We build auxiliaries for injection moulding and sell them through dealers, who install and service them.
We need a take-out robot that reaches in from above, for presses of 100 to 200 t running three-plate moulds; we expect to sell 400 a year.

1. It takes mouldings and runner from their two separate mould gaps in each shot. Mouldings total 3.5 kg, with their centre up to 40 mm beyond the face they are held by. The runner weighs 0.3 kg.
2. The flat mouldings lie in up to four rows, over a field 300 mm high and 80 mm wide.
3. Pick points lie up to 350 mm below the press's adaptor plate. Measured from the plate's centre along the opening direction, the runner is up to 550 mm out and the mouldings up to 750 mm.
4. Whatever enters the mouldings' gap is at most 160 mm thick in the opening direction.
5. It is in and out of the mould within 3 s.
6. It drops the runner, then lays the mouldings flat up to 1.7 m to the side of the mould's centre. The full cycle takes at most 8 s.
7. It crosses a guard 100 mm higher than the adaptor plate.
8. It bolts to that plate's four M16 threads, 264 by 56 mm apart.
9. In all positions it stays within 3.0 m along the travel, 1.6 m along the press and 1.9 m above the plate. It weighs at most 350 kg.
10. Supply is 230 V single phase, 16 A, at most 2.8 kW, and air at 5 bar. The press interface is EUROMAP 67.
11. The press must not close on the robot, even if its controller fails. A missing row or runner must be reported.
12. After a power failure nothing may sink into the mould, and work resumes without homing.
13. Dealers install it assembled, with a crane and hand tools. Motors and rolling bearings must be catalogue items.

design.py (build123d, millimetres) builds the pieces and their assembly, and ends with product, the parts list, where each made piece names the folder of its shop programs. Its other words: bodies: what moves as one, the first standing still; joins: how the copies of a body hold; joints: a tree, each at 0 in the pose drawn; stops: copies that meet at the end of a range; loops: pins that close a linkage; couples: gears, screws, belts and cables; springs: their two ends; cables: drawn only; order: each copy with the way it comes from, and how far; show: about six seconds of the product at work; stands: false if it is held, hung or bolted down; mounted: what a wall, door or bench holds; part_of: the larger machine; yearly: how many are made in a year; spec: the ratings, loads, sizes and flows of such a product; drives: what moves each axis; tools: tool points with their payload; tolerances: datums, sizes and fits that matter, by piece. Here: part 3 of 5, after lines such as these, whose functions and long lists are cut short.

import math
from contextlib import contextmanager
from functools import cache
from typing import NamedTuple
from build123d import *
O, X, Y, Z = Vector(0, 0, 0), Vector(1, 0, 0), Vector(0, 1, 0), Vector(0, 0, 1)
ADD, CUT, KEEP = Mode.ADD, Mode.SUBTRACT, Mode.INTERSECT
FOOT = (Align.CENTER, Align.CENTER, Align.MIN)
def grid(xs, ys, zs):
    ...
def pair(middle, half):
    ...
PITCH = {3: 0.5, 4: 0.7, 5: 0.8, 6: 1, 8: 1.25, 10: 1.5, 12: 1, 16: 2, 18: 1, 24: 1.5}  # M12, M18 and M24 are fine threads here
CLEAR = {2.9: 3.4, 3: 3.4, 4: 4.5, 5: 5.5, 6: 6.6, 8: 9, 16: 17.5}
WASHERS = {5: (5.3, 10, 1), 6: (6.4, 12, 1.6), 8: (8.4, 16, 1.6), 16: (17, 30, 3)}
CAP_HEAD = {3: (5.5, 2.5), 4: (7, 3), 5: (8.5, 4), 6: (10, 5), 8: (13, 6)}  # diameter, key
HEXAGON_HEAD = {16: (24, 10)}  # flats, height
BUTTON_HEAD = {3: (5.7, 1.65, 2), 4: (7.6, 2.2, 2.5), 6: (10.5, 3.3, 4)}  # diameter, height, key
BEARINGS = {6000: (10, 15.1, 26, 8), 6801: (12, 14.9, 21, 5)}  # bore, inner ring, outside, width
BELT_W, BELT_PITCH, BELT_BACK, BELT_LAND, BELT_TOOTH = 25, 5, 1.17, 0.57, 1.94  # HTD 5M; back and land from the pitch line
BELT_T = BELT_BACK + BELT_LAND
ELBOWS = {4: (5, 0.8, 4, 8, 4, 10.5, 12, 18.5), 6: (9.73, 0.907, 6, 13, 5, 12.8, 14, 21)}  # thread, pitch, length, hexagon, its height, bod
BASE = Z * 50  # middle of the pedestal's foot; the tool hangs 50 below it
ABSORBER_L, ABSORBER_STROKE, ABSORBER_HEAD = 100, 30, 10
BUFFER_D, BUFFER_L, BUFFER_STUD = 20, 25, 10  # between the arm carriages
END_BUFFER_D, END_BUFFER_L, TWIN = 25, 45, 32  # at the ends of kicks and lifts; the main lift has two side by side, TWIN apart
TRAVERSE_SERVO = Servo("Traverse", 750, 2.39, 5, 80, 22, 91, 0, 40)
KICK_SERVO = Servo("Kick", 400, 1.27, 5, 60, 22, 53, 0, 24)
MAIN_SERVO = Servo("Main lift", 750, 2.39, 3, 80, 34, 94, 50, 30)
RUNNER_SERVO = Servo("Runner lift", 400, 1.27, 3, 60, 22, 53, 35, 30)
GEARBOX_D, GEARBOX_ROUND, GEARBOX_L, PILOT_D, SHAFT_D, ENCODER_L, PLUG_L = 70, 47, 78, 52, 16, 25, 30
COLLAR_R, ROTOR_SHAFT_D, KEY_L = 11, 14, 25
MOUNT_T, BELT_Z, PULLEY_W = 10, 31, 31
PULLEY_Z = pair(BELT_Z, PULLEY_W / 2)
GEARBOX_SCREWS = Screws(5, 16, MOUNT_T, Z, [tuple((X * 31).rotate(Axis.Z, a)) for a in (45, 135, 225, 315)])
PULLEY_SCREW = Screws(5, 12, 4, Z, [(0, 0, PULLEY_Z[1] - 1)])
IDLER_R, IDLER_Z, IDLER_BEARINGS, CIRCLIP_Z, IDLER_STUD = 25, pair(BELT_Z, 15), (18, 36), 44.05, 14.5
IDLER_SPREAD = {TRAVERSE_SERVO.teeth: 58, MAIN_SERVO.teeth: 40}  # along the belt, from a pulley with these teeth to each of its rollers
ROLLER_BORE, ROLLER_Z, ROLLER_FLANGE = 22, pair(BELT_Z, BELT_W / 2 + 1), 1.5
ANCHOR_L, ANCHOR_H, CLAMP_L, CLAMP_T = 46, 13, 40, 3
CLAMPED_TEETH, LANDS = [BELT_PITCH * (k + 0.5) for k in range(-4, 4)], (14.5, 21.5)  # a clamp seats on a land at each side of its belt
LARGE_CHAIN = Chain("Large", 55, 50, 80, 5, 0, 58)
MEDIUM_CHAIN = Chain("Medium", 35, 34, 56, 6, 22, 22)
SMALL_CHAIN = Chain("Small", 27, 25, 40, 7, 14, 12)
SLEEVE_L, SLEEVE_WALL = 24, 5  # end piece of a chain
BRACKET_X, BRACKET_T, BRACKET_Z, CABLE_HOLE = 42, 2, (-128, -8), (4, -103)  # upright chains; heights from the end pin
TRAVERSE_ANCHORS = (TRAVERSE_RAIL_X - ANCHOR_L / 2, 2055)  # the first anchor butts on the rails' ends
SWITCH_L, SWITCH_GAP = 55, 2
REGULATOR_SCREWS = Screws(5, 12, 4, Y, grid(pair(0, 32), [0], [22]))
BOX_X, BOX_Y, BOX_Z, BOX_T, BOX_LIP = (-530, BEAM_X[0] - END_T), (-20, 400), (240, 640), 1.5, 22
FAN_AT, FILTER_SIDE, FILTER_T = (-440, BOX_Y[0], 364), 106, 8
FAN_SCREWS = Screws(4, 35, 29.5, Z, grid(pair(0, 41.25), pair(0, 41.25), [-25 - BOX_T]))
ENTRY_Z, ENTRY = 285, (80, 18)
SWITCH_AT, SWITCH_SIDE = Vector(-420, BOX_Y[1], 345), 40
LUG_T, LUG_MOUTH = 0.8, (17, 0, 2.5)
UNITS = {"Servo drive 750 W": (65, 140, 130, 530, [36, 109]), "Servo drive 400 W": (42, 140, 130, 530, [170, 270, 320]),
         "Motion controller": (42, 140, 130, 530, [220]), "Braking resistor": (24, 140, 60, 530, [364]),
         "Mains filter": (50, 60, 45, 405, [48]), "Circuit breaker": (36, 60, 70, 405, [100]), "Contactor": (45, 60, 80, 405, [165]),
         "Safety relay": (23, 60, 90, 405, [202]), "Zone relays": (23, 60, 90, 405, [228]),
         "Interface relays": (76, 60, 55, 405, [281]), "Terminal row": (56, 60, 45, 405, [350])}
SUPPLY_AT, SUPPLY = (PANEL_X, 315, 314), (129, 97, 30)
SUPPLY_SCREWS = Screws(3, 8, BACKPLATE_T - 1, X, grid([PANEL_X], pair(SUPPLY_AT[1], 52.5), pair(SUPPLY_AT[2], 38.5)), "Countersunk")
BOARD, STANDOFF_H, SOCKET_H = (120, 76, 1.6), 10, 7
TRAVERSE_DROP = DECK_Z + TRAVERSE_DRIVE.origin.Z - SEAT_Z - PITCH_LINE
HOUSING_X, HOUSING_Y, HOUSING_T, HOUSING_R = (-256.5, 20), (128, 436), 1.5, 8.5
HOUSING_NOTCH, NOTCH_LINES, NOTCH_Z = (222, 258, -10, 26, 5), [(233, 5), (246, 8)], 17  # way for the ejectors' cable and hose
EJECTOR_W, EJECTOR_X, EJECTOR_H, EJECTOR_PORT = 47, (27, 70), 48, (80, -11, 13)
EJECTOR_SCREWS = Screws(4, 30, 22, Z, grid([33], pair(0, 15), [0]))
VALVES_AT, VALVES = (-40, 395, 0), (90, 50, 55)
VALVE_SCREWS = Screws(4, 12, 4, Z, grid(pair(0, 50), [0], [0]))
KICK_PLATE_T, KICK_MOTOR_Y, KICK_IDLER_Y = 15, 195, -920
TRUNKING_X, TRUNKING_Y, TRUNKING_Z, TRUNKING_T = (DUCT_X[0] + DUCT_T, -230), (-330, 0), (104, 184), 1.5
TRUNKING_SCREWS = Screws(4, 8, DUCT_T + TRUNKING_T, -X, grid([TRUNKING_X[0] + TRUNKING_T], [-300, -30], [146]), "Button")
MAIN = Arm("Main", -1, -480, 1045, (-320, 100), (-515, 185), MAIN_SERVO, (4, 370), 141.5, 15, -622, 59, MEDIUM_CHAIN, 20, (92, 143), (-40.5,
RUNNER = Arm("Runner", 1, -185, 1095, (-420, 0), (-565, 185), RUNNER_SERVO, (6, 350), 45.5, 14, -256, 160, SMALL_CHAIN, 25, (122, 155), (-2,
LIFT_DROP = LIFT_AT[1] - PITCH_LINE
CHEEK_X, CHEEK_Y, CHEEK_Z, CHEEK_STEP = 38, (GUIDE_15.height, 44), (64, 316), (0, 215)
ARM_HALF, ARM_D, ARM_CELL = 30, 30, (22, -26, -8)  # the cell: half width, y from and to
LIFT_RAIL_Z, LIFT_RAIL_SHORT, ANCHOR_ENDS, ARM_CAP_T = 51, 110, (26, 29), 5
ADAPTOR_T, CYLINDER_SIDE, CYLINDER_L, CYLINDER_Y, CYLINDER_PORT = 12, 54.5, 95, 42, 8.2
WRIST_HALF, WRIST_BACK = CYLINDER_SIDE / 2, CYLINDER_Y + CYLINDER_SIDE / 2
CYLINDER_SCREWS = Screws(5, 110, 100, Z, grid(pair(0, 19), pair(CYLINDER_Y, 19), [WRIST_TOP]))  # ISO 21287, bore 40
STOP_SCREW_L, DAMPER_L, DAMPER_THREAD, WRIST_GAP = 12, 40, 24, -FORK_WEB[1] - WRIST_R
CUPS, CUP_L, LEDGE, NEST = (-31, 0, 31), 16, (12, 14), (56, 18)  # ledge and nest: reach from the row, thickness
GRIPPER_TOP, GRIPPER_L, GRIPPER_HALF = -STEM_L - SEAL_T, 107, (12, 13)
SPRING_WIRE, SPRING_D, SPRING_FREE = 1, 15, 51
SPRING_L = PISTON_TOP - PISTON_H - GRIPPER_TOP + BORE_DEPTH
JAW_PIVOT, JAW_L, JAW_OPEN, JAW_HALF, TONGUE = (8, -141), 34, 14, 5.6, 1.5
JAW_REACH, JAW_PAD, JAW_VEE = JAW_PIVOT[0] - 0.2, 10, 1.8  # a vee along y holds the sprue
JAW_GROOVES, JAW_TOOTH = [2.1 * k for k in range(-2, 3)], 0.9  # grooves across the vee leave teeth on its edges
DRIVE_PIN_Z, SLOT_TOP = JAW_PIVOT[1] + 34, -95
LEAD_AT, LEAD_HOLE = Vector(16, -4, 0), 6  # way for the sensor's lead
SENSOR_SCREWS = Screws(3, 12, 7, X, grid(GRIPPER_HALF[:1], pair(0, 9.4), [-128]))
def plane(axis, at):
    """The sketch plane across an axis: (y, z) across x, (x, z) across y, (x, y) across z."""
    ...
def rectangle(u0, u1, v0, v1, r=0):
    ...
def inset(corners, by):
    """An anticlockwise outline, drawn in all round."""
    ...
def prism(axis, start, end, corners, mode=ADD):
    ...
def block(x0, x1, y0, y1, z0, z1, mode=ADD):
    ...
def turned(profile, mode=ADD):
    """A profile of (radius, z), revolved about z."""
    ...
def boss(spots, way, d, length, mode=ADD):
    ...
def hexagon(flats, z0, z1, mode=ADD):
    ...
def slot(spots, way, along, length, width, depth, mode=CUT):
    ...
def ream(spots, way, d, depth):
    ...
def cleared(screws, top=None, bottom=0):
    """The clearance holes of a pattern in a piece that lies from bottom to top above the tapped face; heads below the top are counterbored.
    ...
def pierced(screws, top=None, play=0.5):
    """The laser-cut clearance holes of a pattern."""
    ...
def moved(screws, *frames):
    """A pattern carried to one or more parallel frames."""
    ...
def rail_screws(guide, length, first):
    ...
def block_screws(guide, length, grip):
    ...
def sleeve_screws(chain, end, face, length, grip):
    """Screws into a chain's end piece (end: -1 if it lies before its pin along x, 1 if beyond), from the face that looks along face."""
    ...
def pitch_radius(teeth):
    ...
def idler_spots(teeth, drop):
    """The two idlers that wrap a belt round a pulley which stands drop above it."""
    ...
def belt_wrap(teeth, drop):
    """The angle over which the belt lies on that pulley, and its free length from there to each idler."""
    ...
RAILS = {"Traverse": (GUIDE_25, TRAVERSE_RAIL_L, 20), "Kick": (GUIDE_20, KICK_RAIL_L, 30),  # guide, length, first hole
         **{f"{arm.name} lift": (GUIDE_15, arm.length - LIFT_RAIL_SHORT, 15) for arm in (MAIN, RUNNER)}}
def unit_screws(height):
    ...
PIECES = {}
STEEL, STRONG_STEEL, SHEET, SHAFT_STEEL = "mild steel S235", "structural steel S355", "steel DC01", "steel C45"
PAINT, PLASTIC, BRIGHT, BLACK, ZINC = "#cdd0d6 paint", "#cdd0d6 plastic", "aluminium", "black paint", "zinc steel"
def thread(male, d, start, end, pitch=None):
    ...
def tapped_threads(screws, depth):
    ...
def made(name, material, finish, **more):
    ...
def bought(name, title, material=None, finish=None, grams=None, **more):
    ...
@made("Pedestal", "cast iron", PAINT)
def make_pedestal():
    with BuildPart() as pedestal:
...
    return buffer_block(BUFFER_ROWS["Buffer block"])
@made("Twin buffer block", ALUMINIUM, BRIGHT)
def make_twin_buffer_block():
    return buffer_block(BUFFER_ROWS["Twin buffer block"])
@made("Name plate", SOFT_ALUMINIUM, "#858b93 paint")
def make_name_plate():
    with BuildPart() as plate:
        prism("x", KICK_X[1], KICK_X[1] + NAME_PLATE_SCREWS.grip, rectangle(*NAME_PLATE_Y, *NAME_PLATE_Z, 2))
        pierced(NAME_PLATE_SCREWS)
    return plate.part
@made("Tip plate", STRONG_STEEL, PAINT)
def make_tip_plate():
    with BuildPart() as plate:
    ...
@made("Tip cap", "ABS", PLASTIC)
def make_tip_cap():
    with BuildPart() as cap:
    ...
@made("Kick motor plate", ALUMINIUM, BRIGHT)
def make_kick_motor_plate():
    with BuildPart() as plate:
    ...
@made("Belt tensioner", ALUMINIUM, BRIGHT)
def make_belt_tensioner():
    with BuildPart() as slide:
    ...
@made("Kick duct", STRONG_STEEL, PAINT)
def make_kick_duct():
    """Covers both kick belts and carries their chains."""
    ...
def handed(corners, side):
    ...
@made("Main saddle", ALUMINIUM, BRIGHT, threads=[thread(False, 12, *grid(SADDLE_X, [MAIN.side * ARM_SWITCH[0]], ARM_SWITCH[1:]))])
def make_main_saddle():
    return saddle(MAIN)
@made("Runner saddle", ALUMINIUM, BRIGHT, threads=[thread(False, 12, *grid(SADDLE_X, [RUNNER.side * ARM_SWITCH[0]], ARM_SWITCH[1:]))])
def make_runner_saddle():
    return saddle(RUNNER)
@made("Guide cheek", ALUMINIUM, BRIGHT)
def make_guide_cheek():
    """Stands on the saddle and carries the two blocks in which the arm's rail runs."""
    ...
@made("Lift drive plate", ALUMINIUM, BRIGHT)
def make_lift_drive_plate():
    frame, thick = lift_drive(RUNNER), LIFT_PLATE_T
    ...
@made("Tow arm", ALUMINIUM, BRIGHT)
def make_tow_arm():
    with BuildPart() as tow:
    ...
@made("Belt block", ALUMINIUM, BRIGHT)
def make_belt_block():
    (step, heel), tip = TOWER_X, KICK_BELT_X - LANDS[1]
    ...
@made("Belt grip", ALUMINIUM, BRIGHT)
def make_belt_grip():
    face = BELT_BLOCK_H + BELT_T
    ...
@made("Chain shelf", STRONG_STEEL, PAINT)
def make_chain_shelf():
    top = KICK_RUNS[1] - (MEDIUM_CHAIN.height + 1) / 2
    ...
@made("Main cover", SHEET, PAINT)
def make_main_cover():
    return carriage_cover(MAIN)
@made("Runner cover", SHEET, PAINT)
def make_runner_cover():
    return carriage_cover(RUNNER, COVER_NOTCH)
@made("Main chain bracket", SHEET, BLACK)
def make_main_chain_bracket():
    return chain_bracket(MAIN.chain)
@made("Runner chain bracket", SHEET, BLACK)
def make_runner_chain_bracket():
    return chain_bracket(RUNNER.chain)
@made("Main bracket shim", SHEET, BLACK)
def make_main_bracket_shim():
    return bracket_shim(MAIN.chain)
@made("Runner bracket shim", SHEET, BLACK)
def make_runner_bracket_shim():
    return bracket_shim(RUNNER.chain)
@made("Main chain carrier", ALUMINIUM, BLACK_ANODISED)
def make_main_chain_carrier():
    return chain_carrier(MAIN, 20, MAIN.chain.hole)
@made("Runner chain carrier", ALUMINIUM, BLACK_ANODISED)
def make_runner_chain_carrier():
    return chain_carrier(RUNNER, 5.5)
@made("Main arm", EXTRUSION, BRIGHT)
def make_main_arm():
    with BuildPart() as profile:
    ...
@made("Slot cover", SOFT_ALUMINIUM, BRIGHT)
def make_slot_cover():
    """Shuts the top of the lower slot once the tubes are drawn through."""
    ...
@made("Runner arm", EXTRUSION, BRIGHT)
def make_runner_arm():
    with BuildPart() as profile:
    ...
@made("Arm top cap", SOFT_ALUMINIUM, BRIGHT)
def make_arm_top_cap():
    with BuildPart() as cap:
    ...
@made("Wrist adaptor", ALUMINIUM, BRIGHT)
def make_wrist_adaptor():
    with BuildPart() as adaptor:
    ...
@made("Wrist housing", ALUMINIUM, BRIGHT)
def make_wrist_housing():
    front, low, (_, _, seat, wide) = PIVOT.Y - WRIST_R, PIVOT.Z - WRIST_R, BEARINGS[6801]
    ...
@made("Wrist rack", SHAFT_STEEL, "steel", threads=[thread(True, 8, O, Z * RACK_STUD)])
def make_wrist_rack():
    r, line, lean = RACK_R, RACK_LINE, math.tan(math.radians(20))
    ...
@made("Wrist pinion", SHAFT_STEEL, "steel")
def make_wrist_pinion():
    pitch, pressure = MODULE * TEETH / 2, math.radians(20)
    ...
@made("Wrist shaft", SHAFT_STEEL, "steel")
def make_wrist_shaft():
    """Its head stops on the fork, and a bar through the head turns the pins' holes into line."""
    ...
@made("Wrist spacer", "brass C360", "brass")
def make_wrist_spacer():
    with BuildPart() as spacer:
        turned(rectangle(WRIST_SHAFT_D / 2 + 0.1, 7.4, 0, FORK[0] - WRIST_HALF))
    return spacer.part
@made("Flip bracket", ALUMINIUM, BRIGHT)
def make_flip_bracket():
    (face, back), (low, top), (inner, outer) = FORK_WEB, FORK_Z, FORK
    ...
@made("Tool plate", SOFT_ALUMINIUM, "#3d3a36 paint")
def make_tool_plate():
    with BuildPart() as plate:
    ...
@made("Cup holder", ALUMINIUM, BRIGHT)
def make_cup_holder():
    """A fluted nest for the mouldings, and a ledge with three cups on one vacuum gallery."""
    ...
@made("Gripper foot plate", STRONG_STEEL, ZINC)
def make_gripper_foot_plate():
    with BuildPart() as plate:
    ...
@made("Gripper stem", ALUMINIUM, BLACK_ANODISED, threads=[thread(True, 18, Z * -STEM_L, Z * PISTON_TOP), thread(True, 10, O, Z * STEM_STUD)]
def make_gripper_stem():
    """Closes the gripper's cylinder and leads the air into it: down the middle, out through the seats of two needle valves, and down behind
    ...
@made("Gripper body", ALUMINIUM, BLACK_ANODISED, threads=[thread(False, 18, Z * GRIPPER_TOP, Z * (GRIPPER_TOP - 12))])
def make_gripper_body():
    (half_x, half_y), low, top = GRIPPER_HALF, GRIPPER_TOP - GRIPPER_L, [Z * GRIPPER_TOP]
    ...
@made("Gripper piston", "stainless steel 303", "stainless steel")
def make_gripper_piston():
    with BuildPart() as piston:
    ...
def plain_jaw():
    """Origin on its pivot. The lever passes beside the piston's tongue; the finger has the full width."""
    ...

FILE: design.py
@made("Gripper jaw", SHAFT_STEEL, "blackened steel")
def make_gripper_jaw():
    face, middle = -JAW_REACH, JAW_PAD / 2 - JAW_L
    with BuildPart() as jaw:
        add(plain_jaw())
        prism("y", -JAW_HALF, JAW_HALF, [(face, middle - JAW_VEE), (face + JAW_VEE, middle), (face, middle + JAW_VEE)], CUT)
        for y in JAW_GROOVES:
            prism("z", -JAW_L, JAW_PAD + 2 - JAW_L, [(face, y - JAW_TOOTH), (face + JAW_TOOTH, y), (face, y + JAW_TOOTH)], CUT)
        ream([Y * -JAW_HALF], Y, 3.03, 2 * JAW_HALF + 1)
    return jaw.part


@made("Gripper spring", "spring steel", "steel")
def make_gripper_spring():
    with BuildPart() as spring:
        turned(rectangle(SPRING_D / 2 - SPRING_WIRE, SPRING_D / 2, 0, SPRING_L))
    return spring.part


# ================================================================ bought pieces
def shank(d, length):
    lead = 0.3 * PITCH[d]
    return [(0, -length), (d / 2 - lead, -length), (d / 2, lead - length), (d / 2, 0)]


@cache
def make_cap_screw(d, length):
    head, key = CAP_HEAD[d]
    with BuildPart() as screw:
        turned([*shank(d, length), (head / 2, 0), (head / 2, 0.9 * d), (head / 2 - 0.1 * d, d), (0, d)])
        hexagon(key, 0.45 * d, d, CUT)
    return screw.part


@cache
def make_hexagon_screw(d, length):
    flats, high = HEXAGON_HEAD[d]
    with BuildPart() as screw:
        turned([*shank(d, length), (flats / 2, 0), (0.58 * flats, 0.15 * high), (0.58 * flats, 0.85 * high), (flats / 2, high), (0, high)])
        hexagon(flats, -length, high, KEEP)
    return screw.part


@cache
def make_button_screw(d, length):
    head, high, key = BUTTON_HEAD[d]
    with BuildPart() as screw:
        turned([*shank(d, length), (head / 2, 0), (head / 2, 0.2 * high), (0.38 * head, 0.7 * high), (0.22 * head, high), (0, high)])
        hexagon(key, 0.3 * high, high, CUT)
    return screw.part


@cache
def make_countersunk_screw(d, length):
    with BuildPart() as screw:
        turned([*shank(d, length)[:3], (d / 2, -0.62 * d), (1.12 * d, 0), (0, 0)])
        hexagon(BUTTON_HEAD[d][2], -0.44 * d, 0, CUT)
    return screw.part


@cache
def make_tapping_screw(d, length):
    with BuildPart() as screw:
        turned([(0, -length), (0.3, -length), (d / 2, 0.8 * d - length), (d / 2, 0), (2.75, 0), (2.75, 1.4), (1.8, 2.4), (0, 2.4)])
        for along in (X, Y):
            slot([Z * 2.4], -Z, along, 3, 0.6, 1.3)
    return screw.part


@cache
def make_dowel(d, length):
    with BuildPart() as pin:
        Cylinder(d / 2, length, align=FOOT)
        chamfer(pin.edges().filter_by(GeomType.CIRCLE), d / 10)
    return pin.part


@cache
def make_ring(bore, outside, high):
    with BuildPart() as ring:
        turned(rectangle(bore / 2, outside / 2, 0, high))
    return ring.part


@cache
def make_nut(d, flats, high):
    with BuildPart() as nut:
        hexagon(flats, 0, high)
        Hole(d / 2)
    return nut.part


def make_bearing_ring(number, ring):
    bore, middle, outside, wide = BEARINGS[number]
    return make_ring(bore, middle, wide) if ring == "inner" else make_ring(middle + 0.1, outside, wide)


for number in BEARINGS:
    for ring in ("inner", "outer"):
        bought(f"Bearing {number} {ring} ring", f"BEARING {number}")
bought("Pulley washer", "shaft end retaining disc 22 x 3, hole 5.3, zinc steel", "steel", ZINC, 8.4)
bought("Lock spacer", "spacer tube 14 x 28, bore 8.4, zinc steel", "steel", ZINC, 21.7)
bought("Sealing ring", "flat sealing ring DIN 7603 18 x 22 x 1.5, copper, for M18", "copper", "copper", 1.6)
bought("Dowel 3x10", "hardened dowel pin 3 m6 x 10, steel, ISO 8734", "hardened steel, 60 HRC", "ground steel", 0.55)  # slides in the jaws' slots
bought("Switch nut", "ISO4035 M12x1")
bought("Stem nut", "ISO4035 M10")
bought("Nut M4", "ISO4032 M4")
bought("Gallery plug", "ISO4026 M5x5")
bought("Wrist stop screw", f"ISO4026 M6x{STOP_SCREW_L}")


@cache
def make_set_screw(d, length):
    with BuildPart() as screw:
        turned([*shank(d, length), (0, 0)])
        hexagon(d / 2, -0.4 * d, 0, CUT)
    return screw.part


@bought("Clinch nut", "CLINCH M4")
def make_clinch_nut():
    with BuildPart() as nut:
        turned([(2, -0.9), (2.7, -0.9), (2.7, 0), (3.95, 0), (3.95, 2), (2, 2)])
    return nut.part


@bought("Piston seal", "ORING 12x2")
def make_piston_seal():
    with BuildPart() as ring:
        Torus(7, 1)
    return ring.part

@bought("Wrist damper", "miniature hydraulic shock absorber M12 x 1, stroke 6, 3 J", "steel", "nickel", 28, threads=[thread(True, 12, O, Z * -DAMPER_THREAD)])
def make_wrist_damper():
    with BuildPart() as damper:
        turned([(0, -DAMPER_L), (5.3, -DAMPER_L), (5.3, -DAMPER_THREAD), *shank(12, DAMPER_THREAD)[1:], (2, 0), (2, WRIST_GAP), (0, WRIST_GAP)])
        slot([Z * -DAMPER_L], Z, X, 7, 1.2, 1.5)
    return damper.part


ABSORBER = f"hydraulic shock absorber M24 x 1.5, stroke {ABSORBER_STROKE}, 264 J, with lock nut"
bought("Absorber nut", ABSORBER, "steel", "blackened steel", 21, threads=[thread(False, 24, O, Z * 8)])


@bought("Shock absorber", ABSORBER, "steel", "blackened steel", 320, threads=[thread(True, 24, O, Z * -ABSORBER_L)])
def make_shock_absorber():
    with BuildPart() as absorber:
        turned([*shank(24, ABSORBER_L), (4, 0), (4, ABSORBER_STROKE), (9, ABSORBER_STROKE), (9, ABSORBER_STROKE + ABSORBER_HEAD, 1), (0, ABSORBER_STROKE + ABSORBER_HEAD)])
        hexagon(8, -ABSORBER_L, 5 - ABSORBER_L, CUT)
    return absorber.part


@bought("Circlip", "shaft circlip DIN 471 10 x 1, groove 9.6 x 1.1", "spring steel", "blackened steel", 0.4, flexible=True)
def make_circlip():
    with BuildPart() as clip:
        with BuildSketch():
            Circle(6.3)
            with Locations((6.4, 1.9), (6.4, -1.9)):
                Circle(1.5)
                Circle(0.75, mode=CUT)
            Circle(4.8, mode=CUT)
            with Locations((7, 0)):
                Rectangle(6, 1, mode=CUT)
        extrude(amount=1)
    return clip.part


@bought("Key", f"parallel key DIN6885 A 5 x 5 x {KEY_L}, steel C45", "steel", "steel", 4.7)
def make_key():
    with BuildPart() as key:
        slot([O], Z, X, KEY_L, 5, 5, ADD)
    return key.part


for length in (20, 24):
    bought(f"Spring pin 4x{length}", f"spring pin 4 x {length}, slotted, ISO 8752", "spring steel", "blackened steel", length / 16)


@cache
def make_spring_pin(d, length):
    with BuildPart() as pin:
        turned([(0.3 * d, 0), (0.4 * d, 0), (d / 2, 0.75), (d / 2, length - 0.75), (0.4 * d, length), (0.3 * d, length)])
        block(0, d, -0.24, 0.24, 0, length, CUT)
    return pin.part


@bought("Board standoff", "brass spacer pillar M3, 10 high, with a stud of 5", "brass", "brass", 2.1,
        threads=[thread(True, 3, O, Z * -5), thread(False, 3, Z * STANDOFF_H, Z * 3)])
def make_board_standoff():
    with BuildPart() as standoff:
        hexagon(5.5, 0, STANDOFF_H)
        boss([O], -Z, 3, 5)
        boss([Z * 3], Z, 3, STANDOFF_H, CUT)
    return standoff.part


def stop_buffer(d, length, nose):
    with BuildPart() as buffer:
        turned([*shank(6, BUFFER_STUD), (d / 2, 0), (d / 2, length, nose), (0, length)])
    return buffer.part


@bought("Buffer", f"urethane stop buffer {BUFFER_D} x {BUFFER_L} with stud M6", "TPU", "white plastic", 14, threads=[thread(True, 6, O, Z * -BUFFER_STUD)])
def make_buffer():
    return stop_buffer(BUFFER_D, BUFFER_L, 2)


@bought("End buffer", f"urethane stop buffer {END_BUFFER_D} x {END_BUFFER_L} with stud M6, 90 Shore A", "TPU", "white plastic", 31,
        threads=[thread(True, 6, O, Z * -BUFFER_STUD)])
def make_end_buffer():
    return stop_buffer(END_BUFFER_D, END_BUFFER_L, 3.5)


# ---------------------------------------------------------------- profile rail guides
for name, (guide, length, _) in RAILS.items():
    rating, rail_grams, block_grams = {25: (26.5, 3.21, 510), 20: (17.8, 2.21, 300), 15: (11.4, 1.45, 180)}[guide.size]
    title = f"profile rail and carriage {guide.size}, standard, {length} long, {rating} kN"
    bought(f"{name} rail", title, "bearing steel", "ground steel", round(rail_grams * length))
    bought(f"{name} block", title, "bearing steel", "ground steel", block_grams, threads=tapped_threads(block_screws(guide, 0, 0), guide.thread))


def rail_section(guide, play=0):
    w, n, h = guide.rail_w / 2 + play, guide.waist / 2 + play, guide.rail_h
    half = [(w, 0), (w, 0.45 * h), (n, 0.58 * h), (n, 0.68 * h), (w, 0.8 * h), (w, 0.95 * h + play), (w - 0.05 * h, h + play)]
    return half + handed(half[::-1], -1)


@cache
def make_rail(guide, length, first):
    screws = rail_screws(guide, length, first)
    with BuildPart() as rail:
        prism("x", 0, length, rail_section(guide))
        boss(screws.spots, Z, CLEAR[guide.d], guide.rail_h, CUT)
        boss(screws.at(guide.grip), Z, guide.sink, guide.rail_h, CUT)
    return rail.part


@cache
def make_block(guide):
    with BuildPart() as runner:
        block(*pair(0, guide.steel / 2), *pair(0, guide.width / 2), guide.gap, guide.height)
        prism("x", *pair(0, guide.length / 2), rectangle(*pair(0, guide.width / 2 - 0.5), guide.gap, guide.height - 1, 2))  # end caps with wipers
        prism("x", -guide.length, guide.length, rail_section(guide, 0.15), CUT)
        boss(block_screws(guide, 0, 0).spots, -Z, guide.d, guide.thread, CUT)
    return runner.part


# ---------------------------------------------------------------- geared servo motors; gear teeth and windings are left out
def servo_faces(servo):
    """Along the shaft: where the stator, the brake and the encoder begin, and where the encoder ends."""
    stator = -GEARBOX_L - servo.bell
    return stator, stator - servo.stator, stator - servo.stator - servo.brake, stator - servo.stator - servo.brake - ENCODER_L


def servo_plug(servo):
    """Mouth and way of the hybrid plug; the traverse motor's is angled."""
    z = servo_faces(servo)[1] + 13
    return (Vector(servo.frame / 2 + 15, 0, z - 28), -Z) if servo is TRAVERSE_SERVO else (Vector(servo.frame / 2 + PLUG_L, 0, z), X)


def motor_section(servo):
    half, flat = servo.frame / 2, 0.3 * servo.frame
    side = [(flat, -half), (half, -flat), (half, flat), (flat, half)]
    return side + handed(side[::-1], -1)


@cache
def make_gearbox(servo):
    half, back = servo.frame / 2, servo_faces(servo)[0]
    with BuildPart() as case:
        turned([(0, 3), (PILOT_D / 2 - 0.5, 3), (PILOT_D / 2, 2.5), (PILOT_D / 2, 0), (GEARBOX_D / 2, 0), (GEARBOX_D / 2, 3 - GEARBOX_ROUND),
                (GEARBOX_D / 2 - 2, -GEARBOX_ROUND), (0, -GEARBOX_ROUND)])
        prism("z", -GEARBOX_L - 8, -GEARBOX_ROUND, rectangle(-half, half, -half, half, 5))  # adaptor and motor flange
        prism("z", back, -GEARBOX_L, motor_section(servo))
        boss(grid(pair(0, half - 4.5), pair(0, half - 4.5), [-GEARBOX_L - 8]), -Z, 7, 4)
        turned([(0, 3), (COLLAR_R + 0.05, 3), (COLLAR_R + 0.05, -13.5), (23, -13.5), (23, -41), (7.05, -41), (7.05, back), (0, back)], CUT)
        boss(GEARBOX_SCREWS.spots, -Z, GEARBOX_SCREWS.d, 8, CUT)
    return case.part


@cache
def make_gearbox_shaft():
    r, end = SHAFT_D / 2, PULLEY_SCREW.spots[0][2]
    with BuildPart() as shaft:
        turned([(0, -40), (22.5, -40), (22.5, -14), (COLLAR_R, -14), (COLLAR_R, PULLEY_Z[0]), (r, PULLEY_Z[0]), (r, end - 0.5), (r - 0.5, end), (0, end)])
        slot([(r - 3, 0, BELT_Z)], X, Z, KEY_L - 0.03, 4.97, 5)  # keyway P9
        boss(PULLEY_SCREW.spots, -Z, PULLEY_SCREW.d, 12, CUT)
    return shaft.part


@cache
def make_motor(servo):
    (front, back, *_), (mouth, way) = servo_faces(servo), servo_plug(servo)
    with BuildPart() as stator:
        prism("z", back, front, motor_section(servo))
        boss([(0, 0, back + 13)], X, 14, servo.frame / 2 + 12)  # socket
        boss([mouth], -way, 17, 37 if way.Z else 22)  # keyed plug
        turned([(0, front), (0.28 * servo.frame + 0.5, front), (0.28 * servo.frame + 0.5, back + 5), (7.05, back + 5), (7.05, back), (0, back)], CUT)
    return stator.part


@cache
def make_rotor(servo):
    front, back, encoder, _ = servo_faces(servo)
    with BuildPart() as rotor:
        boss([Z * -40.5], -Z, ROTOR_SHAFT_D, -encoder - 30.5)
        boss([Z * (front - 4)], -Z, 0.56 * servo.frame, servo.stator - 13)  # magnets
        boss([Z * (encoder - 8)], -Z, 30, 2)  # code disc
        if servo.brake:
            boss([Z * (back - 8)], -Z, 0.6 * servo.frame, 5)
    return rotor.part


@cache
def make_brake(servo):
    _, front, back, _ = servo_faces(servo)
    with BuildPart() as brake:
        prism("z", back, front, motor_section(servo))
        boss([Z * front], -Z, ROTOR_SHAFT_D + 2, servo.brake, CUT)
        boss([Z * (front - 7.8)], -Z, 0.6 * servo.frame + 2, 5.4, CUT)
    return brake.part


@cache
def make_encoder(servo):
    *_, front, back = servo_faces(servo)
    with BuildPart() as encoder:
        turned([(0, back), (26, back, 4), (28, front), (20, front), (20, back + 10), (0, back + 10)])
    return encoder.part


for servo in (TRAVERSE_SERVO, KICK_SERVO, MAIN_SERVO, RUNNER_SERVO):
    large = servo.frame == 80
    title = (f"AC servo motor {servo.watts} W 200 V, {servo.torque} N m, 3000 rpm, batteryless multi-turn absolute encoder, "
             f"{f'brake 24 V {3.2 if large else 1.5} N m, ' if servo.brake else ''}with planetary gearbox size 70, {servo.ratio}:1, 2.8 kN radial")
    bought(f"{servo.name} gearbox", title, "aluminium", "#8b8c92 paint", 1900 if large else 1350, threads=tapped_threads(GEARBOX_SCREWS, 8))
    bought(f"{servo.name} gearbox shaft", title, "steel", "steel", 450, threads=tapped_threads(PULLEY_SCREW, 12))
    bought(f"{servo.name} motor", title, "steel", BLACK, 1750 if large else 700)
    bought(f"{servo.name} rotor", title, "steel", "steel", 850 if large else 380)
    bought(f"{servo.name} encoder", title, "PBT", "black plastic", 70)
    if servo.brake:
        bought(f"{servo.name} brake", title, "steel", BLACK, 900 if large else 450)


# ---------------------------------------------------------------- pulleys and belts
def tooth_gaps(teeth, width):
    with BuildSketch(plane("z", BELT_Z)) as gaps:
        with PolarLocations(pitch_radius(teeth) - BELT_LAND, teeth):
            SlotOverall(4.3, 3.25)
    extrude(gaps.sketch, width / 2, both=True, mode=CUT)


@cache
def make_pulley(teeth):
    r, (low, high), bore, flange = pitch_radius(teeth) - BELT_LAND, PULLEY_Z, SHAFT_D / 2, 2.8
    with BuildPart() as pulley:
        turned([(bore + 0.5, low), (r + 3.5, low), (r + 3.5, low + flange), (r, low + flange), (r, high - flange), (r + 3.5, high - flange),
                (r + 3.5, high), (bore, high), (bore, low + 0.5)])
        tooth_gaps(teeth, PULLEY_W - 2 * flange)
        block(0, bore + 2.3, -2.5, 2.5, low, high, CUT)
    return pulley.part


for teeth, grams in ((24, 215), (30, 365), (40, 690)):
    bought(f"Pulley {teeth}T", f"timing pulley HTD 5M, {teeth} teeth, 25 mm belt, steel, bore {SHAFT_D}, keyway", "steel", "blackened steel", grams)


@bought("Toothed idler", "idler pulley HTD 5M, 24 teeth, 25 mm belt, bored N7 for two 6000 bearings", "aluminium", BRIGHT, 48)
def make_toothed_idler():
    r, (low, high) = pitch_radius(KICK_SERVO.teeth) - BELT_LAND, IDLER_Z
    with BuildPart() as idler:
        turned([(r + 2.5, low), (r + 2.5, high), *roller_seat(1, IDLER_Z), *roller_seat(0, IDLER_Z)[::-1]])
        turned(rectangle(r, r + 2.5, low + ROLLER_FLANGE, high - ROLLER_FLANGE), CUT)
        tooth_gaps(KICK_SERVO.teeth, high - low - 2 * ROLLER_FLANGE)
    return idler.part


@cache
def make_open_belt(span):
    with BuildPart() as belt:
        block(-ANCHOR_L / 2, span + ANCHOR_L / 2, *pair(0, BELT_W / 2), ANCHOR_H, ANCHOR_H + BELT_T)
        boss(grid([end + x for end in (0, span) for x in CLAMPED_TEETH], [-BELT_W / 2], [ANCHOR_H + 1.5 - BELT_TOOTH]), Y, 3, BELT_W)
    return belt.part


@cache
def make_belt_loop(teeth, drop):
    """The stretch of an open belt that the idlers lead round the pulley."""
    x, y, _ = idler_spots(teeth, drop)[1]
    back, land, run = pitch_radius(teeth) + BELT_BACK, pitch_radius(teeth) - BELT_LAND, y - IDLER_R
    tail, heel = (x - 4, y - math.sqrt(IDLER_R ** 2 - 4 ** 2)), (x - math.sqrt((IDLER_R + BELT_T) ** 2 - IDLER_R ** 2), run)
    half = belt_wrap(teeth, drop)[0] / 2
    out, idler = Y.rotate(Axis.Z, -half), Vector(x, y)
    with BuildPart() as loop:
        with BuildSketch(plane("z", BELT_Z)):
            with BuildLine():
                CenterArc((0, 0), back, 90 - half, half)
                Line(out * back, idler - out * IDLER_R)
                RadiusArc(tail, idler - out * IDLER_R, IDLER_R)
                Polyline(tail, (tail[0], run), heel)
                RadiusArc(heel, idler - out * (IDLER_R + BELT_T), IDLER_R + BELT_T)
                Line(idler - out * (IDLER_R + BELT_T), out * land)
                CenterArc((0, 0), land, 90 - half, half)
                mirror(about=Plane.YZ)
            make_face()
            with Locations((0, run + 0.25)):
                Rectangle(2 * tail[0] - 1, 0.5)  # where it merges with the straight run
        extrude(amount=BELT_W / 2, both=True)
    return loop.part


BELT = "timing belt round-tooth 5 mm, 25 wide, polyurethane with steel cords"
KICK_SPAN = KICK_MOTOR_Y - KICK_IDLER_Y
OPEN_BELTS = {"Traverse": TRAVERSE_ANCHORS[1] - TRAVERSE_ANCHORS[0], **{f"{arm.name} lift": arm.length - sum(ANCHOR_ENDS) for arm in (MAIN, RUNNER)}}
for servo, drop in ((TRAVERSE_SERVO, TRAVERSE_DROP), (MAIN_SERVO, LIFT_DROP), (RUNNER_SERVO, LIFT_DROP)):
    wheel_r, idler_r, straight = pitch_radius(servo.teeth), IDLER_R + BELT_BACK, OPEN_BELTS[servo.name] + ANCHOR_L
    wrap, free = belt_wrap(servo.teeth, drop)
    detour = math.radians(wrap) * (wheel_r + idler_r) + 2 * (free - IDLER_SPREAD[servo.teeth])
    for piece, length in ((f"{servo.name} belt", straight), (f"{servo.name} belt loop", detour)):
        bought(piece, f"{BELT}, open, {BELT_PITCH * math.ceil((straight + detour) / BELT_PITCH)} long", "TPU", "black rubber", round(0.1 * length), flexible=True)


@bought("Kick belt", f"{BELT}, endless, {2 * KICK_SPAN + KICK_SERVO.teeth * BELT_PITCH} long", "TPU", "black rubber", 235, flexible=True)
def make_kick_belt():
    r = pitch_radius(KICK_SERVO.teeth)
    with BuildPart() as belt:
        with BuildSketch(plane("z", BELT_Z)):
            with Locations((0, KICK_SPAN / 2)):
                SlotCenterToCenter(KICK_SPAN, 2 * (r + BELT_BACK), rotation=90)
                SlotCenterToCenter(KICK_SPAN, 2 * (r - BELT_LAND), rotation=90, mode=CUT)
        extrude(amount=BELT_W / 2, both=True)
    return belt.part


# ---------------------------------------------------------------- energy chains; x runs along a link, and it bends toward +z
def chain_cheeks(chain, pin, way, reach):
    """A pair of cheeks round a pin: the outer pair (way 1) has the eyes, the inner pair (way -1) the pivots."""
    r, half = chain.height / 2, chain.width / 2
    with BuildSketch(plane("y", 0)) as cheek:
        Polygon((pin, -r), (pin + way * (reach - 0.2 * r), -r), (pin + way * (reach - 0.7 * r), r), (pin, r), align=None)
        with Locations((pin + way * reach, 0)):
            Circle(r + 0.4, mode=CUT)
        with Locations((pin, 0)):
            Circle(r - 0.05)
    for side in (-1, 1):
        extrude(Pos(0, side * (half - (2.4 if way > 0 else SLEEVE_WALL))) * cheek.sketch, 2.4, dir=Y * side)
        boss([(pin, side * half, 0)], Y * -side, r / 2 + 0.1 * way, 3, CUT if way > 0 else ADD)


@cache
def make_chain_link(chain):
    r, middle = chain.height / 2, chain.pitch / 2
    with BuildPart() as link:
        chain_cheeks(chain, 0, 1, chain.pitch)
        chain_cheeks(chain, chain.pitch, -1, chain.pitch)
        for side, share in ((-1, 0.42), (1, 0.32)):  # cross bars
            block(*pair(middle, chain.pitch / 7), *pair(0, chain.width / 2), side * r, side * (r - 2.5))
            block(*pair(middle, share * chain.pitch), *pair(0, chain.width / 2 - SLEEVE_WALL - 0.3), side * r, side * (r - 2.5))
    return link.part


def sleeve_inserts(chain, end):
    return [sleeve_screws(chain, end, face, 0, 0) for face in (Y, -Y, Z, -Z)]


@cache
def make_chain_end(chain, end):
    """The fixed (-1) or the moving (1) end piece, with threaded inserts on all four sides."""
    r, half = (chain.height + 1) / 2, (chain.width + 1) / 2
    span = end * (r + 0.5), end * (r + 0.5 + SLEEVE_L)
    with BuildPart() as sleeve:
        chain_cheeks(chain, 0, end, 2 * r + 3)
        prism("x", *span, rectangle(-half, half, -r, r, 2.5))
        prism("x", *span, inset(rectangle(-half, half, -r, r), SLEEVE_WALL + 0.5), CUT)
        for inserts in sleeve_inserts(chain, end):
            boss(inserts.spots, -inserts.way, inserts.d, SLEEVE_WALL + 1, CUT)
    return sleeve.part


for chain in (LARGE_CHAIN, MEDIUM_CHAIN, SMALL_CHAIN):
    title = f"energy chain {chain.height} x {chain.width}, pitch {chain.pitch}, with end pieces"
    bought(f"{chain.name} chain link", title, "PA6-GF30", "black plastic", chain.grams)
    for end, name in ((-1, "fixed"), (1, "moving")):
        bought(f"{chain.name} chain {name} end", title, "PA6-GF30", "black plastic", 1.4 * chain.grams,
               threads=[t for inserts in sleeve_inserts(chain, end) for t in tapped_threads(inserts, SLEEVE_WALL + 0.5)])

# ---------------------------------------------------------------- air and vacuum
CYLINDER = "compact air cylinder 40 x 50, inside thread M8, ISO 21287, adjustable air cushions for 1.4 J"
CYLINDER_PORTS = grid([0], [-WRIST_HALF], [CYLINDER_PORT, CYLINDER_L - CYLINDER_PORT])
CUSHION_NEEDLES = [Vector(port) + X * 12 for port in CYLINDER_PORTS]  # sunk in the end caps beside the ports
REED_AT, REED_L = grid([WRIST_HALF - 2.5], [-7], [22]) + grid([WRIST_HALF - 2.5], [7], [48]), 24


@bought("Wrist cylinder", CYLINDER, "aluminium", BRIGHT, 463, threads=[thread(False, 9.73, p, Vector(p) + Y * 7.5, 0.907) for p in CYLINDER_PORTS])
def make_wrist_cylinder():
    with BuildPart() as body:
        for half, low, high in ((WRIST_HALF, 0, 16.4), (WRIST_HALF - 0.3, 0, CYLINDER_L), (WRIST_HALF, CYLINDER_L - 16.4, CYLINDER_L)):
            prism("z", low, high, rectangle(-half, half, -half, half, 4.7))
        boss([(x, y - CYLINDER_Y, 0) for x, y, _ in CYLINDER_SCREWS.spots], Z, 5.1, CYLINDER_L, CUT)
        slot([(WRIST_HALF, y, 16.4) for _, y, _ in REED_AT], Z, X, 10, 5, CYLINDER_L - 32.8)  # grooves for the reed switches
        boss(CYLINDER_PORTS, Y, 9.73, 7.5, CUT)
        boss(CUSHION_NEEDLES, Y, 5, 1, CUT)
        boss(CUSHION_NEEDLES, Y, 2, 3, CUT)
        boss([Z * 16.4], Z, 12.2, CYLINDER_L, CUT)
    return body.part


@bought("Wrist cylinder rod", CYLINDER, "stainless steel", "chrome", 74, threads=[thread(False, 8, Z * (CYLINDER_L + 7), Z * (CYLINDER_L - 7))])
def make_wrist_cylinder_rod():
    top = CYLINDER_L + 7
    with BuildPart() as rod:
        turned([(0, 17), (6, 17), (6, top), (4, top), (4, top - 14), (0, top - 14)])
        for side in (-1, 1):
            block(side * 5, side * 7, -6, 6, top - 6, top, CUT)
    return rod.part


@bought("Reed switch", "drop-in reed switch with spring clip, 24 V", "PA6", "black plastic", 1)
def make_reed_switch():
    with BuildPart() as switch:
        Cylinder(2.5, REED_L, align=FOOT)
        block(0, 7, -1.1, 1.1, 0, 8)
    return switch.part


@cache
def make_elbow(tube):
    d, _, length, flats, collar, body, axis, reach = ELBOWS[tube]
    with BuildPart() as elbow:
        hexagon(flats, 0, collar)
        turned([(0, -length), (d / 2, -length), (d / 2, collar), (body / 2, collar), (body / 2, axis + body / 2, 2), (0, axis + body / 2)])
        if tube == 6:
            boss([Z * axis], Z, 9, body / 2 + 6)  # the throttle's knob
        boss([Z * axis], X, body - 1, reach - 2.2)
        boss([Z * axis], X, tube + 3, reach)
        boss([Z * -length], Z, d / 2, length + axis + 1, CUT)
        boss([(-2.8, 0, axis)], X, tube + 0.2, reach + 3, CUT)
    return elbow.part


for tube, port, finish, grams in ((4, "M5", "nickel", 5), (6, "G1/8 with exhaust throttle", "#1f5f9e plastic", 18)):
    bought(f"Elbow {tube}", f"push-in elbow {port}, {tube} mm tube, swivelling, 10 bar", "brass", finish, grams,
           threads=[thread(True, ELBOWS[tube][0], O, Z * -ELBOWS[tube][2], ELBOWS[tube][1])])
FITTING_L = 16.7


@bought("Straight fitting", "push-in pneumatic fitting M5, 4 mm tube, straight, 10 bar", "brass", "nickel", 7.7, threads=[thread(True, 5, O, Z * -4)])
def make_straight_fitting():
    with BuildPart() as fitting:
        hexagon(10, 0, 4)
        turned([*shank(5, 4), (4.9, 0), (4.9, 14.5), (4, 14.5), (4, FITTING_L), (0, FITTING_L)])
        turned([(0, -4), (1.25, -4), (1.25, 1.7), (2.1, 1.7), (2.1, FITTING_L), (0, FITTING_L)], CUT)
    return fitting.part


NEEDLE_VALVES = {"Needle valve": "in", "Exhaust needle valve": "out"}  # one sets how fast the jaws shut, the other how fast they open
for name, way in NEEDLE_VALVES.items():
    bought(name, f"one-way needle valve M5, flow {way}, with knurled knob and lock nut, 10 bar", "brass", "nickel", 18, threads=[thread(True, 5, O, Z * -4.5)])


@cache
def make_needle_valve():
    with BuildPart() as valve:
        turned([(0, -8.6), (1.2, -5.5), (1.2, -4.5), (2.5, -4.5), (2.5, 0), (4.5, 0), (4.5, 20), (2, 20), (2, 31), (6, 31), (6, 38, 1), (0, 38)])
        hexagon(12, 0, 9)
        hexagon(9, 21, 24)
    return valve.part


CUP = "flat suction cup 30 mm, silicone, M5 male, 24 N"  # twelve hold 144 N in shear, twice what 3.5 kg need when they rise at 1 g


@bought("Cup fitting", CUP, "brass", "nickel", 2.5, threads=[thread(True, 5, O, Z * 4.5)])
def make_cup_fitting():
    with BuildPart() as fitting:
        hexagon(8, -3, 0)
        turned([(0, 4.5), (2.02, 4.5), (2.5, 4.02), (2.5, 0), (2.25, 0), (2.25, -7.5), (0, -7.5)])
        Hole(1.1)
    return fitting.part


@bought("Suction cup", CUP, "silicone", "#8a8580 rubber", 3.5, flexible=True)
def make_suction_cup():
    with BuildPart() as cup:
        turned([(2.25, -3), (6, -3), (6, -9), (15, 0.5 - CUP_L), (15, -CUP_L), (14, -CUP_L), (2.25, -12)])
    return cup.part


EJECTOR = "stacking vacuum ejector with valve and digital pressure switch, 24 V, 5 bar"


@bought("Vacuum ejector", EJECTOR, "PBT", "#dfe4ea plastic", 110)
def make_vacuum_ejector():
    (back, front), half, (mouth, y, z) = EJECTOR_X, EJECTOR_W / 2, EJECTOR_PORT
    with BuildPart() as ejector:
        prism("z", 0, EJECTOR_SCREWS.grip, rectangle(back, front, -half, half, 2))
        prism("x", back + 12, front - 4, rectangle(4 - half, half - 4, 15, EJECTOR_H, 3))
        boss(grid([front], [y, -y], [z]), X, 14, mouth - front - 3)  # vacuum port and filter cap
        boss([(front, y, z)], X, 9, mouth - front)
        boss([EJECTOR_PORT], -X, 4.2, 12, CUT)
        pierced(EJECTOR_SCREWS, play=0)
    return ejector.part


@bought("Ejector display", EJECTOR, "PC", "black plastic", 2)
def make_ejector_display():
    with BuildPart() as display:
        prism("x", EJECTOR_X[1] - 4, EJECTOR_X[1] - 1, rectangle(-14, 14, EJECTOR_H - 16, EJECTOR_H - 2, 1))
    return display.part


VALVE_PLUG = (-40, -7, 46)
VALVE_PORTS, VALVE_FEEDS = grid([-30, -10, 22], [-12], [VALVES[2] + 6]), grid([-22, 34], [-VALVES[1] / 2 - 8], [26])


@bought("Valve manifold", "manifold with a double-solenoid 5/2 and a 3/2 valve, 24 V 1 W, 5 bar", "aluminium", "#dfe4ea plastic", 480)
def make_valve_manifold():
    long, wide, high = VALVES
    with BuildPart() as manifold:
        block(*pair(0, long / 2 + 10), *pair(0, wide / 2), 0, VALVE_SCREWS.grip)
        block(*pair(0, long / 2), *pair(0, wide / 2), 0, 36)
        for x in pair(0, 21):
            prism("z", 36, high, rectangle(*pair(x, 19), *pair(0, wide / 2 - 2), 3))
        boss(VALVE_PORTS, -Z, 11, 6)
        boss(VALVE_FEEDS, Y, 14, 8)
        pierced(VALVE_SCREWS, play=0)
    return manifold.part


REGULATOR_PORT = Vector(34, 34, 0)


@bought("Filter regulator", "air filter regulator G1/4 with gauge and bracket, 0.5 to 8 bar", "aluminium", "#dfe4ea plastic", 420)
def make_filter_regulator():
    with BuildPart() as regulator:
        block(-40, 40, 0, REGULATOR_SCREWS.grip, -18, 32)
        prism("z", -18, 18, rectangle(-24, 24, 2, 58, 6))
        boss([(0, 34, -95)], Z, 38, 80)  # bowl
        boss([(0, 34, 18)], Z, 30, 16)  # knob
        boss([(0, 58, 0)], Y, 32, 12)  # gauge
        boss([REGULATOR_PORT], -X, 15, 2 * REGULATOR_PORT.X)
        pierced(REGULATOR_SCREWS, play=0)
    return regulator.part


# ---------------------------------------------------------------- electrics
@bought("Proximity switch", "inductive proximity switch M12 x 1, 24 V PNP, 4 mm", "brass", "nickel", 30, threads=[thread(True, 12, O, Z * SWITCH_L)])
def make_proximity_switch():
    with BuildPart() as switch:
        Cylinder(6, SWITCH_L, align=FOOT)
        chamfer(switch.edges().filter_by(GeomType.CIRCLE), 0.6)
    return switch.part


SENSOR_Z = (-146, -100)
SENSOR_RECESS = 2.5  # room for the open jaw
SENSOR_EYE = (GRIPPER_HALF[0] + SENSOR_RECESS, (TONGUE + JAW_HALF) / 2, DRIVE_PIN_Z)  # sees the outer jaw's lever only if the jaws shut empty


@bought("Runner sensor", "flat inductive proximity switch 26 x 46, range 1.5, active face at the lead's end, 24 V PNP", "PBT", "black plastic", 18)
def make_runner_sensor():
    face, half = GRIPPER_HALF
    with BuildPart() as sensor:
        prism("x", face, face + SENSOR_SCREWS.grip, rectangle(-half, half, *SENSOR_Z, 2))
        prism("x", face, face + 11, rectangle(-6, 6, *SENSOR_Z, 2))
        block(face, face + SENSOR_RECESS, -6, 6, SENSOR_Z[0], SLOT_TOP, CUT)
        boss([SENSOR_EYE], -X, 4, 1)
        pierced(SENSOR_SCREWS, play=0)
    return sensor.part


@cache
def make_unit(name):
    """A case on a foot, with a raised panel on its front"""
    wide, high, deep = UNITS[name][:3]
    with BuildPart() as unit:
        block(*pair(0, wide / 2), *pair(0, high / 2 + 10), 0, unit_screws(high).grip)
        prism("z", 0, deep - 6, rectangle(*pair(0, wide / 2), *pair(0, high / 2), 2))
        block(*pair(0, wide / 2 - 4), *pair(0, high / 2 - 3), 0, deep)
        pierced(unit_screws(high), play=0)
    return unit.part


for name, title, finish, grams in (
        ("Servo drive 750 W", "AC servo drive 230 V 750 W, 5 A, 15 A peak, with safe torque off, dynamic brake and brake output", "dark grey plastic", 1500),
        ("Servo drive 400 W", "AC servo drive 230 V 400 W, 2.8 A, 8.5 A peak, with safe torque off, dynamic brake and brake output", "dark grey plastic", 950),
        ("Motion controller", "motion controller for six axes, 24 V 10 W", "light grey plastic", 600),
        ("Braking resistor", "braking resistor 50 ohm 100 W with thermal cut-out", BRIGHT, 350),
        ("Mains filter", "mains filter 250 V 16 A", "zinc steel", 250),
        ("Circuit breaker", "circuit breaker, two poles, 230 V C16", "white plastic", 220),
        ("Contactor", "contactor 230 V 18 A, coil 24 V 3 W", "dark grey plastic", 350),
        ("Safety relay", "safety relay, three two-channel inputs, instant and 0.5 s delayed contacts, 24 V 3 W", "yellow plastic", 180),
        ("Zone relays", "module of four force-guided relays, 24 V 2 W", "yellow plastic", 160),
        ("Interface relays", "relay module in two tiers, 12 inputs and 7 outputs, 24 V 4 W", "blue plastic", 280),
        ("Terminal row", "row of terminals for 24 V, 0 V and earth, 32 A", "light grey plastic", 200)):
    bought(name, title, "PC-ABS V0", finish, grams)


@bought("Power supply", "caged switching power supply, 230 V in, 24 V 4.5 A out", "aluminium", BRIGHT, 340,
        threads=tapped_threads(moved(SUPPLY_SCREWS, -Vector(SUPPLY_AT)), 4))
def make_power_supply():
    long, wide, high = SUPPLY
    with BuildPart() as supply:
        block(-high, 0, *pair(0, long / 2), *pair(0, wide / 2))
        block(-high, -16, -long / 2, 14 - long / 2, *pair(0, wide / 2), CUT)  # terminal ledge
        boss(moved(SUPPLY_SCREWS, -Vector(SUPPLY_AT)).spots, -X, 3, 4, CUT)
    return supply.part


@bought("Fan", "cabinet fan 92 mm, 24 V 3 W", "PBT", "black plastic", 100)
def make_fan():
    with BuildPart() as fan:
        prism("z", 0, 25, rectangle(-46, 46, -46, 46, 4))
        turned(rectangle(17, 44.1, 0, 25), CUT)
        with PolarLocations(30, 4, 45):
            Box(32, 4, 3, align=FOOT)
        with Locations((0, 0, 14)), PolarLocations(28, 7):
            Box(27, 20, 1.2, rotation=(40, 0, 0))
        boss([(x, y, 0) for x, y, _ in FAN_SCREWS.spots], Z, 4.3, 25, CUT)
    return fan.part


@bought("Fan filter", "louvred filter guard for a 92 mm fan", "ABS", "#34322e plastic", 60)
def make_fan_filter():
    half = FILTER_SIDE / 2
    with BuildPart() as guard:
        prism("z", 0, FILTER_T, rectangle(-half, half, -half, half, 3))
        slot(grid([0], range(-32, 33, 8), [0]), Z, X, 76, 4, FILTER_T)
        cleared(FAN_SCREWS, 25 + BOX_T + FILTER_T)
    return guard.part


GLAND, PENDANT = "nylon cable gland M20 with lock nut, for 10 mm cable", "keyed panel socket M12, 12 pins, 24 V, with lock nut"
bought("Gland nut", GLAND, "PA6", "black plastic", 2, threads=[thread(False, 20, O, Z * 6, 1.5)])
bought("Socket nut", PENDANT, "brass", "nickel", 3, threads=[thread(False, 16, O, Z * 3, 1.5)])


@bought("Cable gland", GLAND, "PA6", "black plastic", 12, threads=[thread(True, 20, O, Z * -9, 1.5)])
def make_cable_gland():
    with BuildPart() as gland:
        turned([(0, -9), (10, -9), (10, 22), (7, 27), (0, 27)])
        hexagon(24, 0, 5)
        hexagon(24, 9, 19)
        Hole(5)
    return gland.part


@bought("Pendant socket", PENDANT, "brass", "nickel", 20, threads=[thread(True, 16, O, Z * -9, 1.5)])
def make_pendant_socket():
    with BuildPart() as socket:
        turned([(0, -9), (8, -9), (8, 0), (6, 0), (6, 14), (4.2, 14), (4.2, 5), (0, 5)])
        hexagon(19, 0, 4)
    return socket.part


MAIN_SWITCH = "rotary main switch, two poles, 230 V 20 A, for a 22 mm hole, with nut"
bought("Main switch nut", MAIN_SWITCH, "PA6", "yellow plastic", 2, threads=[thread(False, 22, O, Z * 5, 1)])


@bought("Main switch", MAIN_SWITCH, "PA6 V0", "red plastic", 80, threads=[thread(True, 22, O, Z * 8, 1)])
def make_main_switch():
    with BuildPart() as switch:
        prism("z", -BOX_T - SWITCH_SIDE, -BOX_T, rectangle(*pair(0, SWITCH_SIDE / 2), *pair(0, SWITCH_SIDE / 2), 3))
        boss([Z * -BOX_T], Z, 22, 8 + BOX_T)
        slot([Z * 8], Z, Y, 20, 7, 18, ADD)
    return switch.part


@bought("Ring lug", "crimp ring lug M4 with teeth, for 2.5 mm2", "copper", "tin", 1.5)
def make_ring_lug():
    with BuildPart() as lug:
        slot([X * 3], Z, X, 14, 8, LUG_T, ADD)
        boss([LUG_MOUTH], -X, 4.6, 9)
        boss([LUG_MOUTH], -X, 3, 8, CUT)
        boss([O], Z, 4.3, LUG_T, CUT)
    return lug.part


@bought("Trunking", "slotted wiring duct 25 x 80 with snap-on lid, 330 long", "PVC", "grey plastic", 130)
def make_trunking():
    """Keeps the lines off the kick belts."""
    section = rectangle(*TRUNKING_X, *TRUNKING_Z)
    with BuildPart() as trunking:
        prism("y", *TRUNKING_Y, section)
        prism("y", *TRUNKING_Y, inset(section, TRUNKING_T), CUT)
        slot(grid([sum(TRUNKING_X) / 2], range(TRUNKING_Y[0] + 15, TRUNKING_Y[1], 20), TRUNKING_Z[:1]), Z, X, 16, 8, TRUNKING_Z[1] - TRUNKING_Z[0])
        pierced(TRUNKING_SCREWS, play=0)
        boss(TRUNKING_SCREWS.spots, X, 14, 25, CUT)  # for a nut driver
    return trunking.part


@bought("Housing grommet", "slide-in rubber grommet for two lines, notch 36 x 26", "rubber", "black rubber", 7)
def make_housing_grommet():
    (left, right, _, top, r), wall = HOUSING_NOTCH, (HOUSING_X[1] - HOUSING_T, HOUSING_X[1])
    with BuildPart() as grommet:
        for start, end, lip in ((*wall, 0), (wall[0] - 2, wall[0], 3), (wall[1], wall[1] + 2, 3)):
            prism("x", start, end, [(left - lip, 0), (right + lip, 0), (right + lip, top + lip, r), (left - lip, top + lip, r)])
        for y, d in NOTCH_LINES:
            boss([(wall[0] - 2, y, NOTCH_Z)], X, d, HOUSING_T + 4, CUT)
    return grommet.part


@cache
def make_grommet(d, wall):
    with BuildPart() as grommet:
        turned(rectangle(d / 2 - 1.25, d / 2 + 1.5, -wall - 1.5, 1.5, 0.7))
        turned(rectangle(d / 2, d, -wall, 0), CUT)
    return grommet.part


GROMMETS = {**{arm.name: (arm.chain.hole, BRACKET_X + BRACKET_T - CHEEK_X) for arm in (MAIN, RUNNER)},
            "Carrier": (MAIN.chain.hole, BRACKET_X + BRACKET_T - ARM_HALF), "Lead": (LEAD_HOLE, ARM_CAP_T)}
for name, (d, wall) in GROMMETS.items():
    bought(f"{name} grommet", f"rubber grommet for a hole of {d}, wall {wall}", "rubber", "black rubber", round(d * (wall + 6) / 200, 1))
LANES = [9.5 * k for k in range(-3, 4)]  # of the seven lines in the traverse chain


@bought("Cable entry grommet", "split rubber grommet for seven cables of 8 mm, slot 80 x 18", "rubber", "black rubber", 11)
def make_cable_entry_grommet():
    with BuildPart() as grommet:
        slot([Z * -2], Z, X, *ENTRY, BOX_T + 4, ADD)
        slot([Z * -2, Z * BOX_T], Z, X, ENTRY[0] + 6, ENTRY[1] + 6, 2, ADD)
        boss(grid(LANES, [0], [-2]), Z, 8, BOX_T + 4, CUT)
    return grommet.part


# ================================================================ assembly, step by step
PLACES, BODIES, JOINS, JOINTS, COUPLES, LOOPS, DRIVES, ORDER, CHAINS = {}, {"frame": []}, [], [], [], [], [], [], {}


def placed(name, body, *places):
    """Copies of a piece on a body, at planes or points; gives their names."""
    first = len(PLACES.setdefault(name, []))
    PLACES[name] += [Location(place) for place in places]
    copies = [f"{name}-{first + k + 1}" for k in range(len(places))]
    BODIES.setdefault(body, []).extend(copies)
    return copies


def put(copies, way=None, travel=60, **how):
    ORDER.append({"put": copies, **({"from": [round(v, 4) for v in way], "travel": travel} if way is not None else {}), **how})
    return copies


def fit(name, body, places, way=None, travel=60, **how):
    return put(placed(name, body, *places), way, travel, **how)


def by_path(*moves):
    """What was put on last comes off by these moves, one after the other."""
    ORDER[-1] = {"put": ORDER[-1]["put"], "path": [list(move) for move in moves]}


def join(copies, host, how):
    JOINS.extend([copy, host, how] for copy in copies)


@contextmanager
def bench(name, way, travel):
    """What is fitted inside is built aside first, and then put on as one."""
    first = len(ORDER)
    yield
    ORDER[first:] = [{"group": name, "steps": ORDER[first:]}]
    put([f"@{name}"], way, travel)


def at(origin, frame, spot=O, turn=0):
    """A frame of a link, in the product; moved to one of its own spots and turned about its own z."""
    return Plane(origin + frame.from_local_coords(spot), frame.x_dir.rotate(Axis(O, frame.z_dir), turn), frame.z_dir)


def along(origin, spots, way, x_dir=None):
    return [Plane(origin=origin + spot, x_dir=x_dir, z_dir=way) for spot in spots]


def screw(screws, body, origin, travel=None, **more):
    size = f"{'' if screws.head == 'Tapping' else 'M'}{screws.d}x{screws.length}"
    standard = {"Cap": "ISO4762", "Hexagon": "ISO4017", "Button": "ISO7380", "Countersunk": "ISO10642", "Tapping": "TAPPING"}[screws.head]
    bought(f"{screws.head} screw {size}", f"{standard} {size}", **more)
    fit(f"{screws.head} screw {size}", body, along(origin, screws.at(screws.grip), screws.way), screws.way, travel or screws.length + 10)


def bolt(screws, body, origin):
    screw(screws, body, origin)
    fit(f"Nut M{screws.d}", body, along(origin, screws.spots, -screws.way), -screws.way, 10)


def fit_lug(lug):
    fit("Ring lug", "frame", [at(BASE, lug)], lug.z_dir, 10)


def washer(screws, body, origin, travel=10):
    bought(f"Washer M{screws.d}", f"ISO7089 M{screws.d}")
    fit(f"Washer M{screws.d}", body, along(origin, screws.at(screws.grip - WASHERS[screws.d][2]), screws.way), screws.way, travel)

def park_lock(screws, body, origin):
    """Transport screws as they stand at work, on their spacers."""
    fit("Lock spacer", body, along(origin, screws.spots, screws.way), screws.way, 30)
    screw(screws, body, origin)


def dowel(dowels, body, origin, host, side=1):
    name = f"Dowel {dowels.d}x{dowels.length}"
    if name not in PIECES:
        bought(name, f"ISO2338 {dowels.d}x{dowels.length}")
    join(fit(name, body, along(origin, dowels.at(-dowels.grip), dowels.way), dowels.way * side, dowels.length + 15), host, "press")


def joint(name, kind, on, moves, spot, axis, span=None, **more):
    JOINTS.append({"name": name, "type": kind, "on": on, "moves": moves, "at": list(spot), "axis": list(axis), **({"range": list(span)} if span else {}), **more})


def belt_couple(slide, servo, frame, toward, runs, between, belt):
    """A pulley on frame; on its side toward, the belt runs that way as the slide advances."""
    ratio = math.copysign(360 / (servo.teeth * BELT_PITCH), frame.z_dir.cross(toward).dot(runs))
    COUPLES.append({"follows": f"{slide} pulley", "drive": slide, "ratio": ratio, "between": between, "belt": belt})


def fit_idler(name, body, frame, piece="Idler roller"):
    """A roller on two ball bearings, on a pin that screws into the plate at frame."""
    fit("Idler pin", body, [frame], frame.z_dir, 30)
    with bench(name, frame.z_dir, 35):
        roller = fit(piece, name, [frame])
        for z, way in zip(IDLER_BEARINGS, (-frame.z_dir, frame.z_dir)):
            inner, outer = (placed(f"Bearing 6000 {ring} ring", on, at(O, frame, Z * z)) for ring, on in (("inner", body), ("outer", name)))
            put(inner + outer, way, 20)
            join(outer, roller[0], "press")
    fit("Circlip", body, [at(O, frame, Z * CIRCLIP_Z)], frame.z_dir, 10)
    joint(name, "hinge", body, name, frame.origin + frame.z_dir * BELT_Z, frame.z_dir)
    return roller[0]


def fit_servo(axis, servo, body, frame, plug, rated, peak, speed):
    """A geared motor on the plate at frame, its plug turned toward plug, with key and pulley. Gives the pulley and the plug's mouth."""
    case, rotor, pulley = Plane(frame.origin, plug, frame.z_dir), f"{axis} rotor", f"{axis} pulley"
    parts = {"gearbox": body, "motor": body, "encoder": body, "gearbox shaft": pulley, "rotor": rotor, **({"brake": body} if servo.brake else {})}
    unit = {part: placed(f"{servo.name} {part}", on, case)[0] for part, on in parts.items()}
    put(list(unit.values()), -frame.z_dir, 90)
    screw(moved(GEARBOX_SCREWS, frame), body, O)
    join(fit("Key", pulley, [Plane(case.from_local_coords((SHAFT_D / 2 - 3, 0, BELT_Z)), case.z_dir, plug)], plug, 10), unit["gearbox shaft"], "press")
    wheel = fit(f"Pulley {servo.teeth}T", pulley, [case], frame.z_dir, 40)
    fit("Pulley washer", pulley, [at(O, frame, Z * PULLEY_Z[1])], frame.z_dir, 10)
    screw(moved(PULLEY_SCREW, frame), pulley, O)
    joint(pulley, "hinge", body, pulley, frame.origin, frame.z_dir)
    joint(rotor, "hinge", body, rotor, frame.origin - frame.z_dir * GEARBOX_L, frame.z_dir)
    COUPLES.append({"follows": rotor, "drive": pulley, "ratio": servo.ratio, "between": [unit["rotor"], unit["gearbox shaft"]], "unit": True})
    DRIVES.append({"joint": axis, "by": [unit["motor"], unit["rotor"]], "rated": rated, "peak": peak, "speed": speed, "brake": bool(servo.brake)})
    return wheel[0], case.from_local_coords(servo_plug(servo)[0])


def fit_omega_drive(axis, servo, body, frame, drop, plug, runs, *rating):
    """A motor that winds itself along an open belt. Gives the plug's mouth."""
    pulley, mouth = fit_servo(axis, servo, body, frame, plug, *rating)
    belt_couple(axis, servo, frame, frame.y_dir, runs, [pulley, f"{servo.name} belt-1"], f"{servo.name} belt loop-1")
    for k, (x, y, _) in enumerate(idler_spots(servo.teeth, drop), 1):
        roller = fit_idler(f"{axis} idler {k}", body, at(O, frame, (x, y, 0)))
        COUPLES.append({"follows": f"{axis} idler {k}", "drive": f"{axis} pulley", "between": [roller, pulley], "belt": f"{servo.name} belt loop-1", "crossed": True})
    return mouth
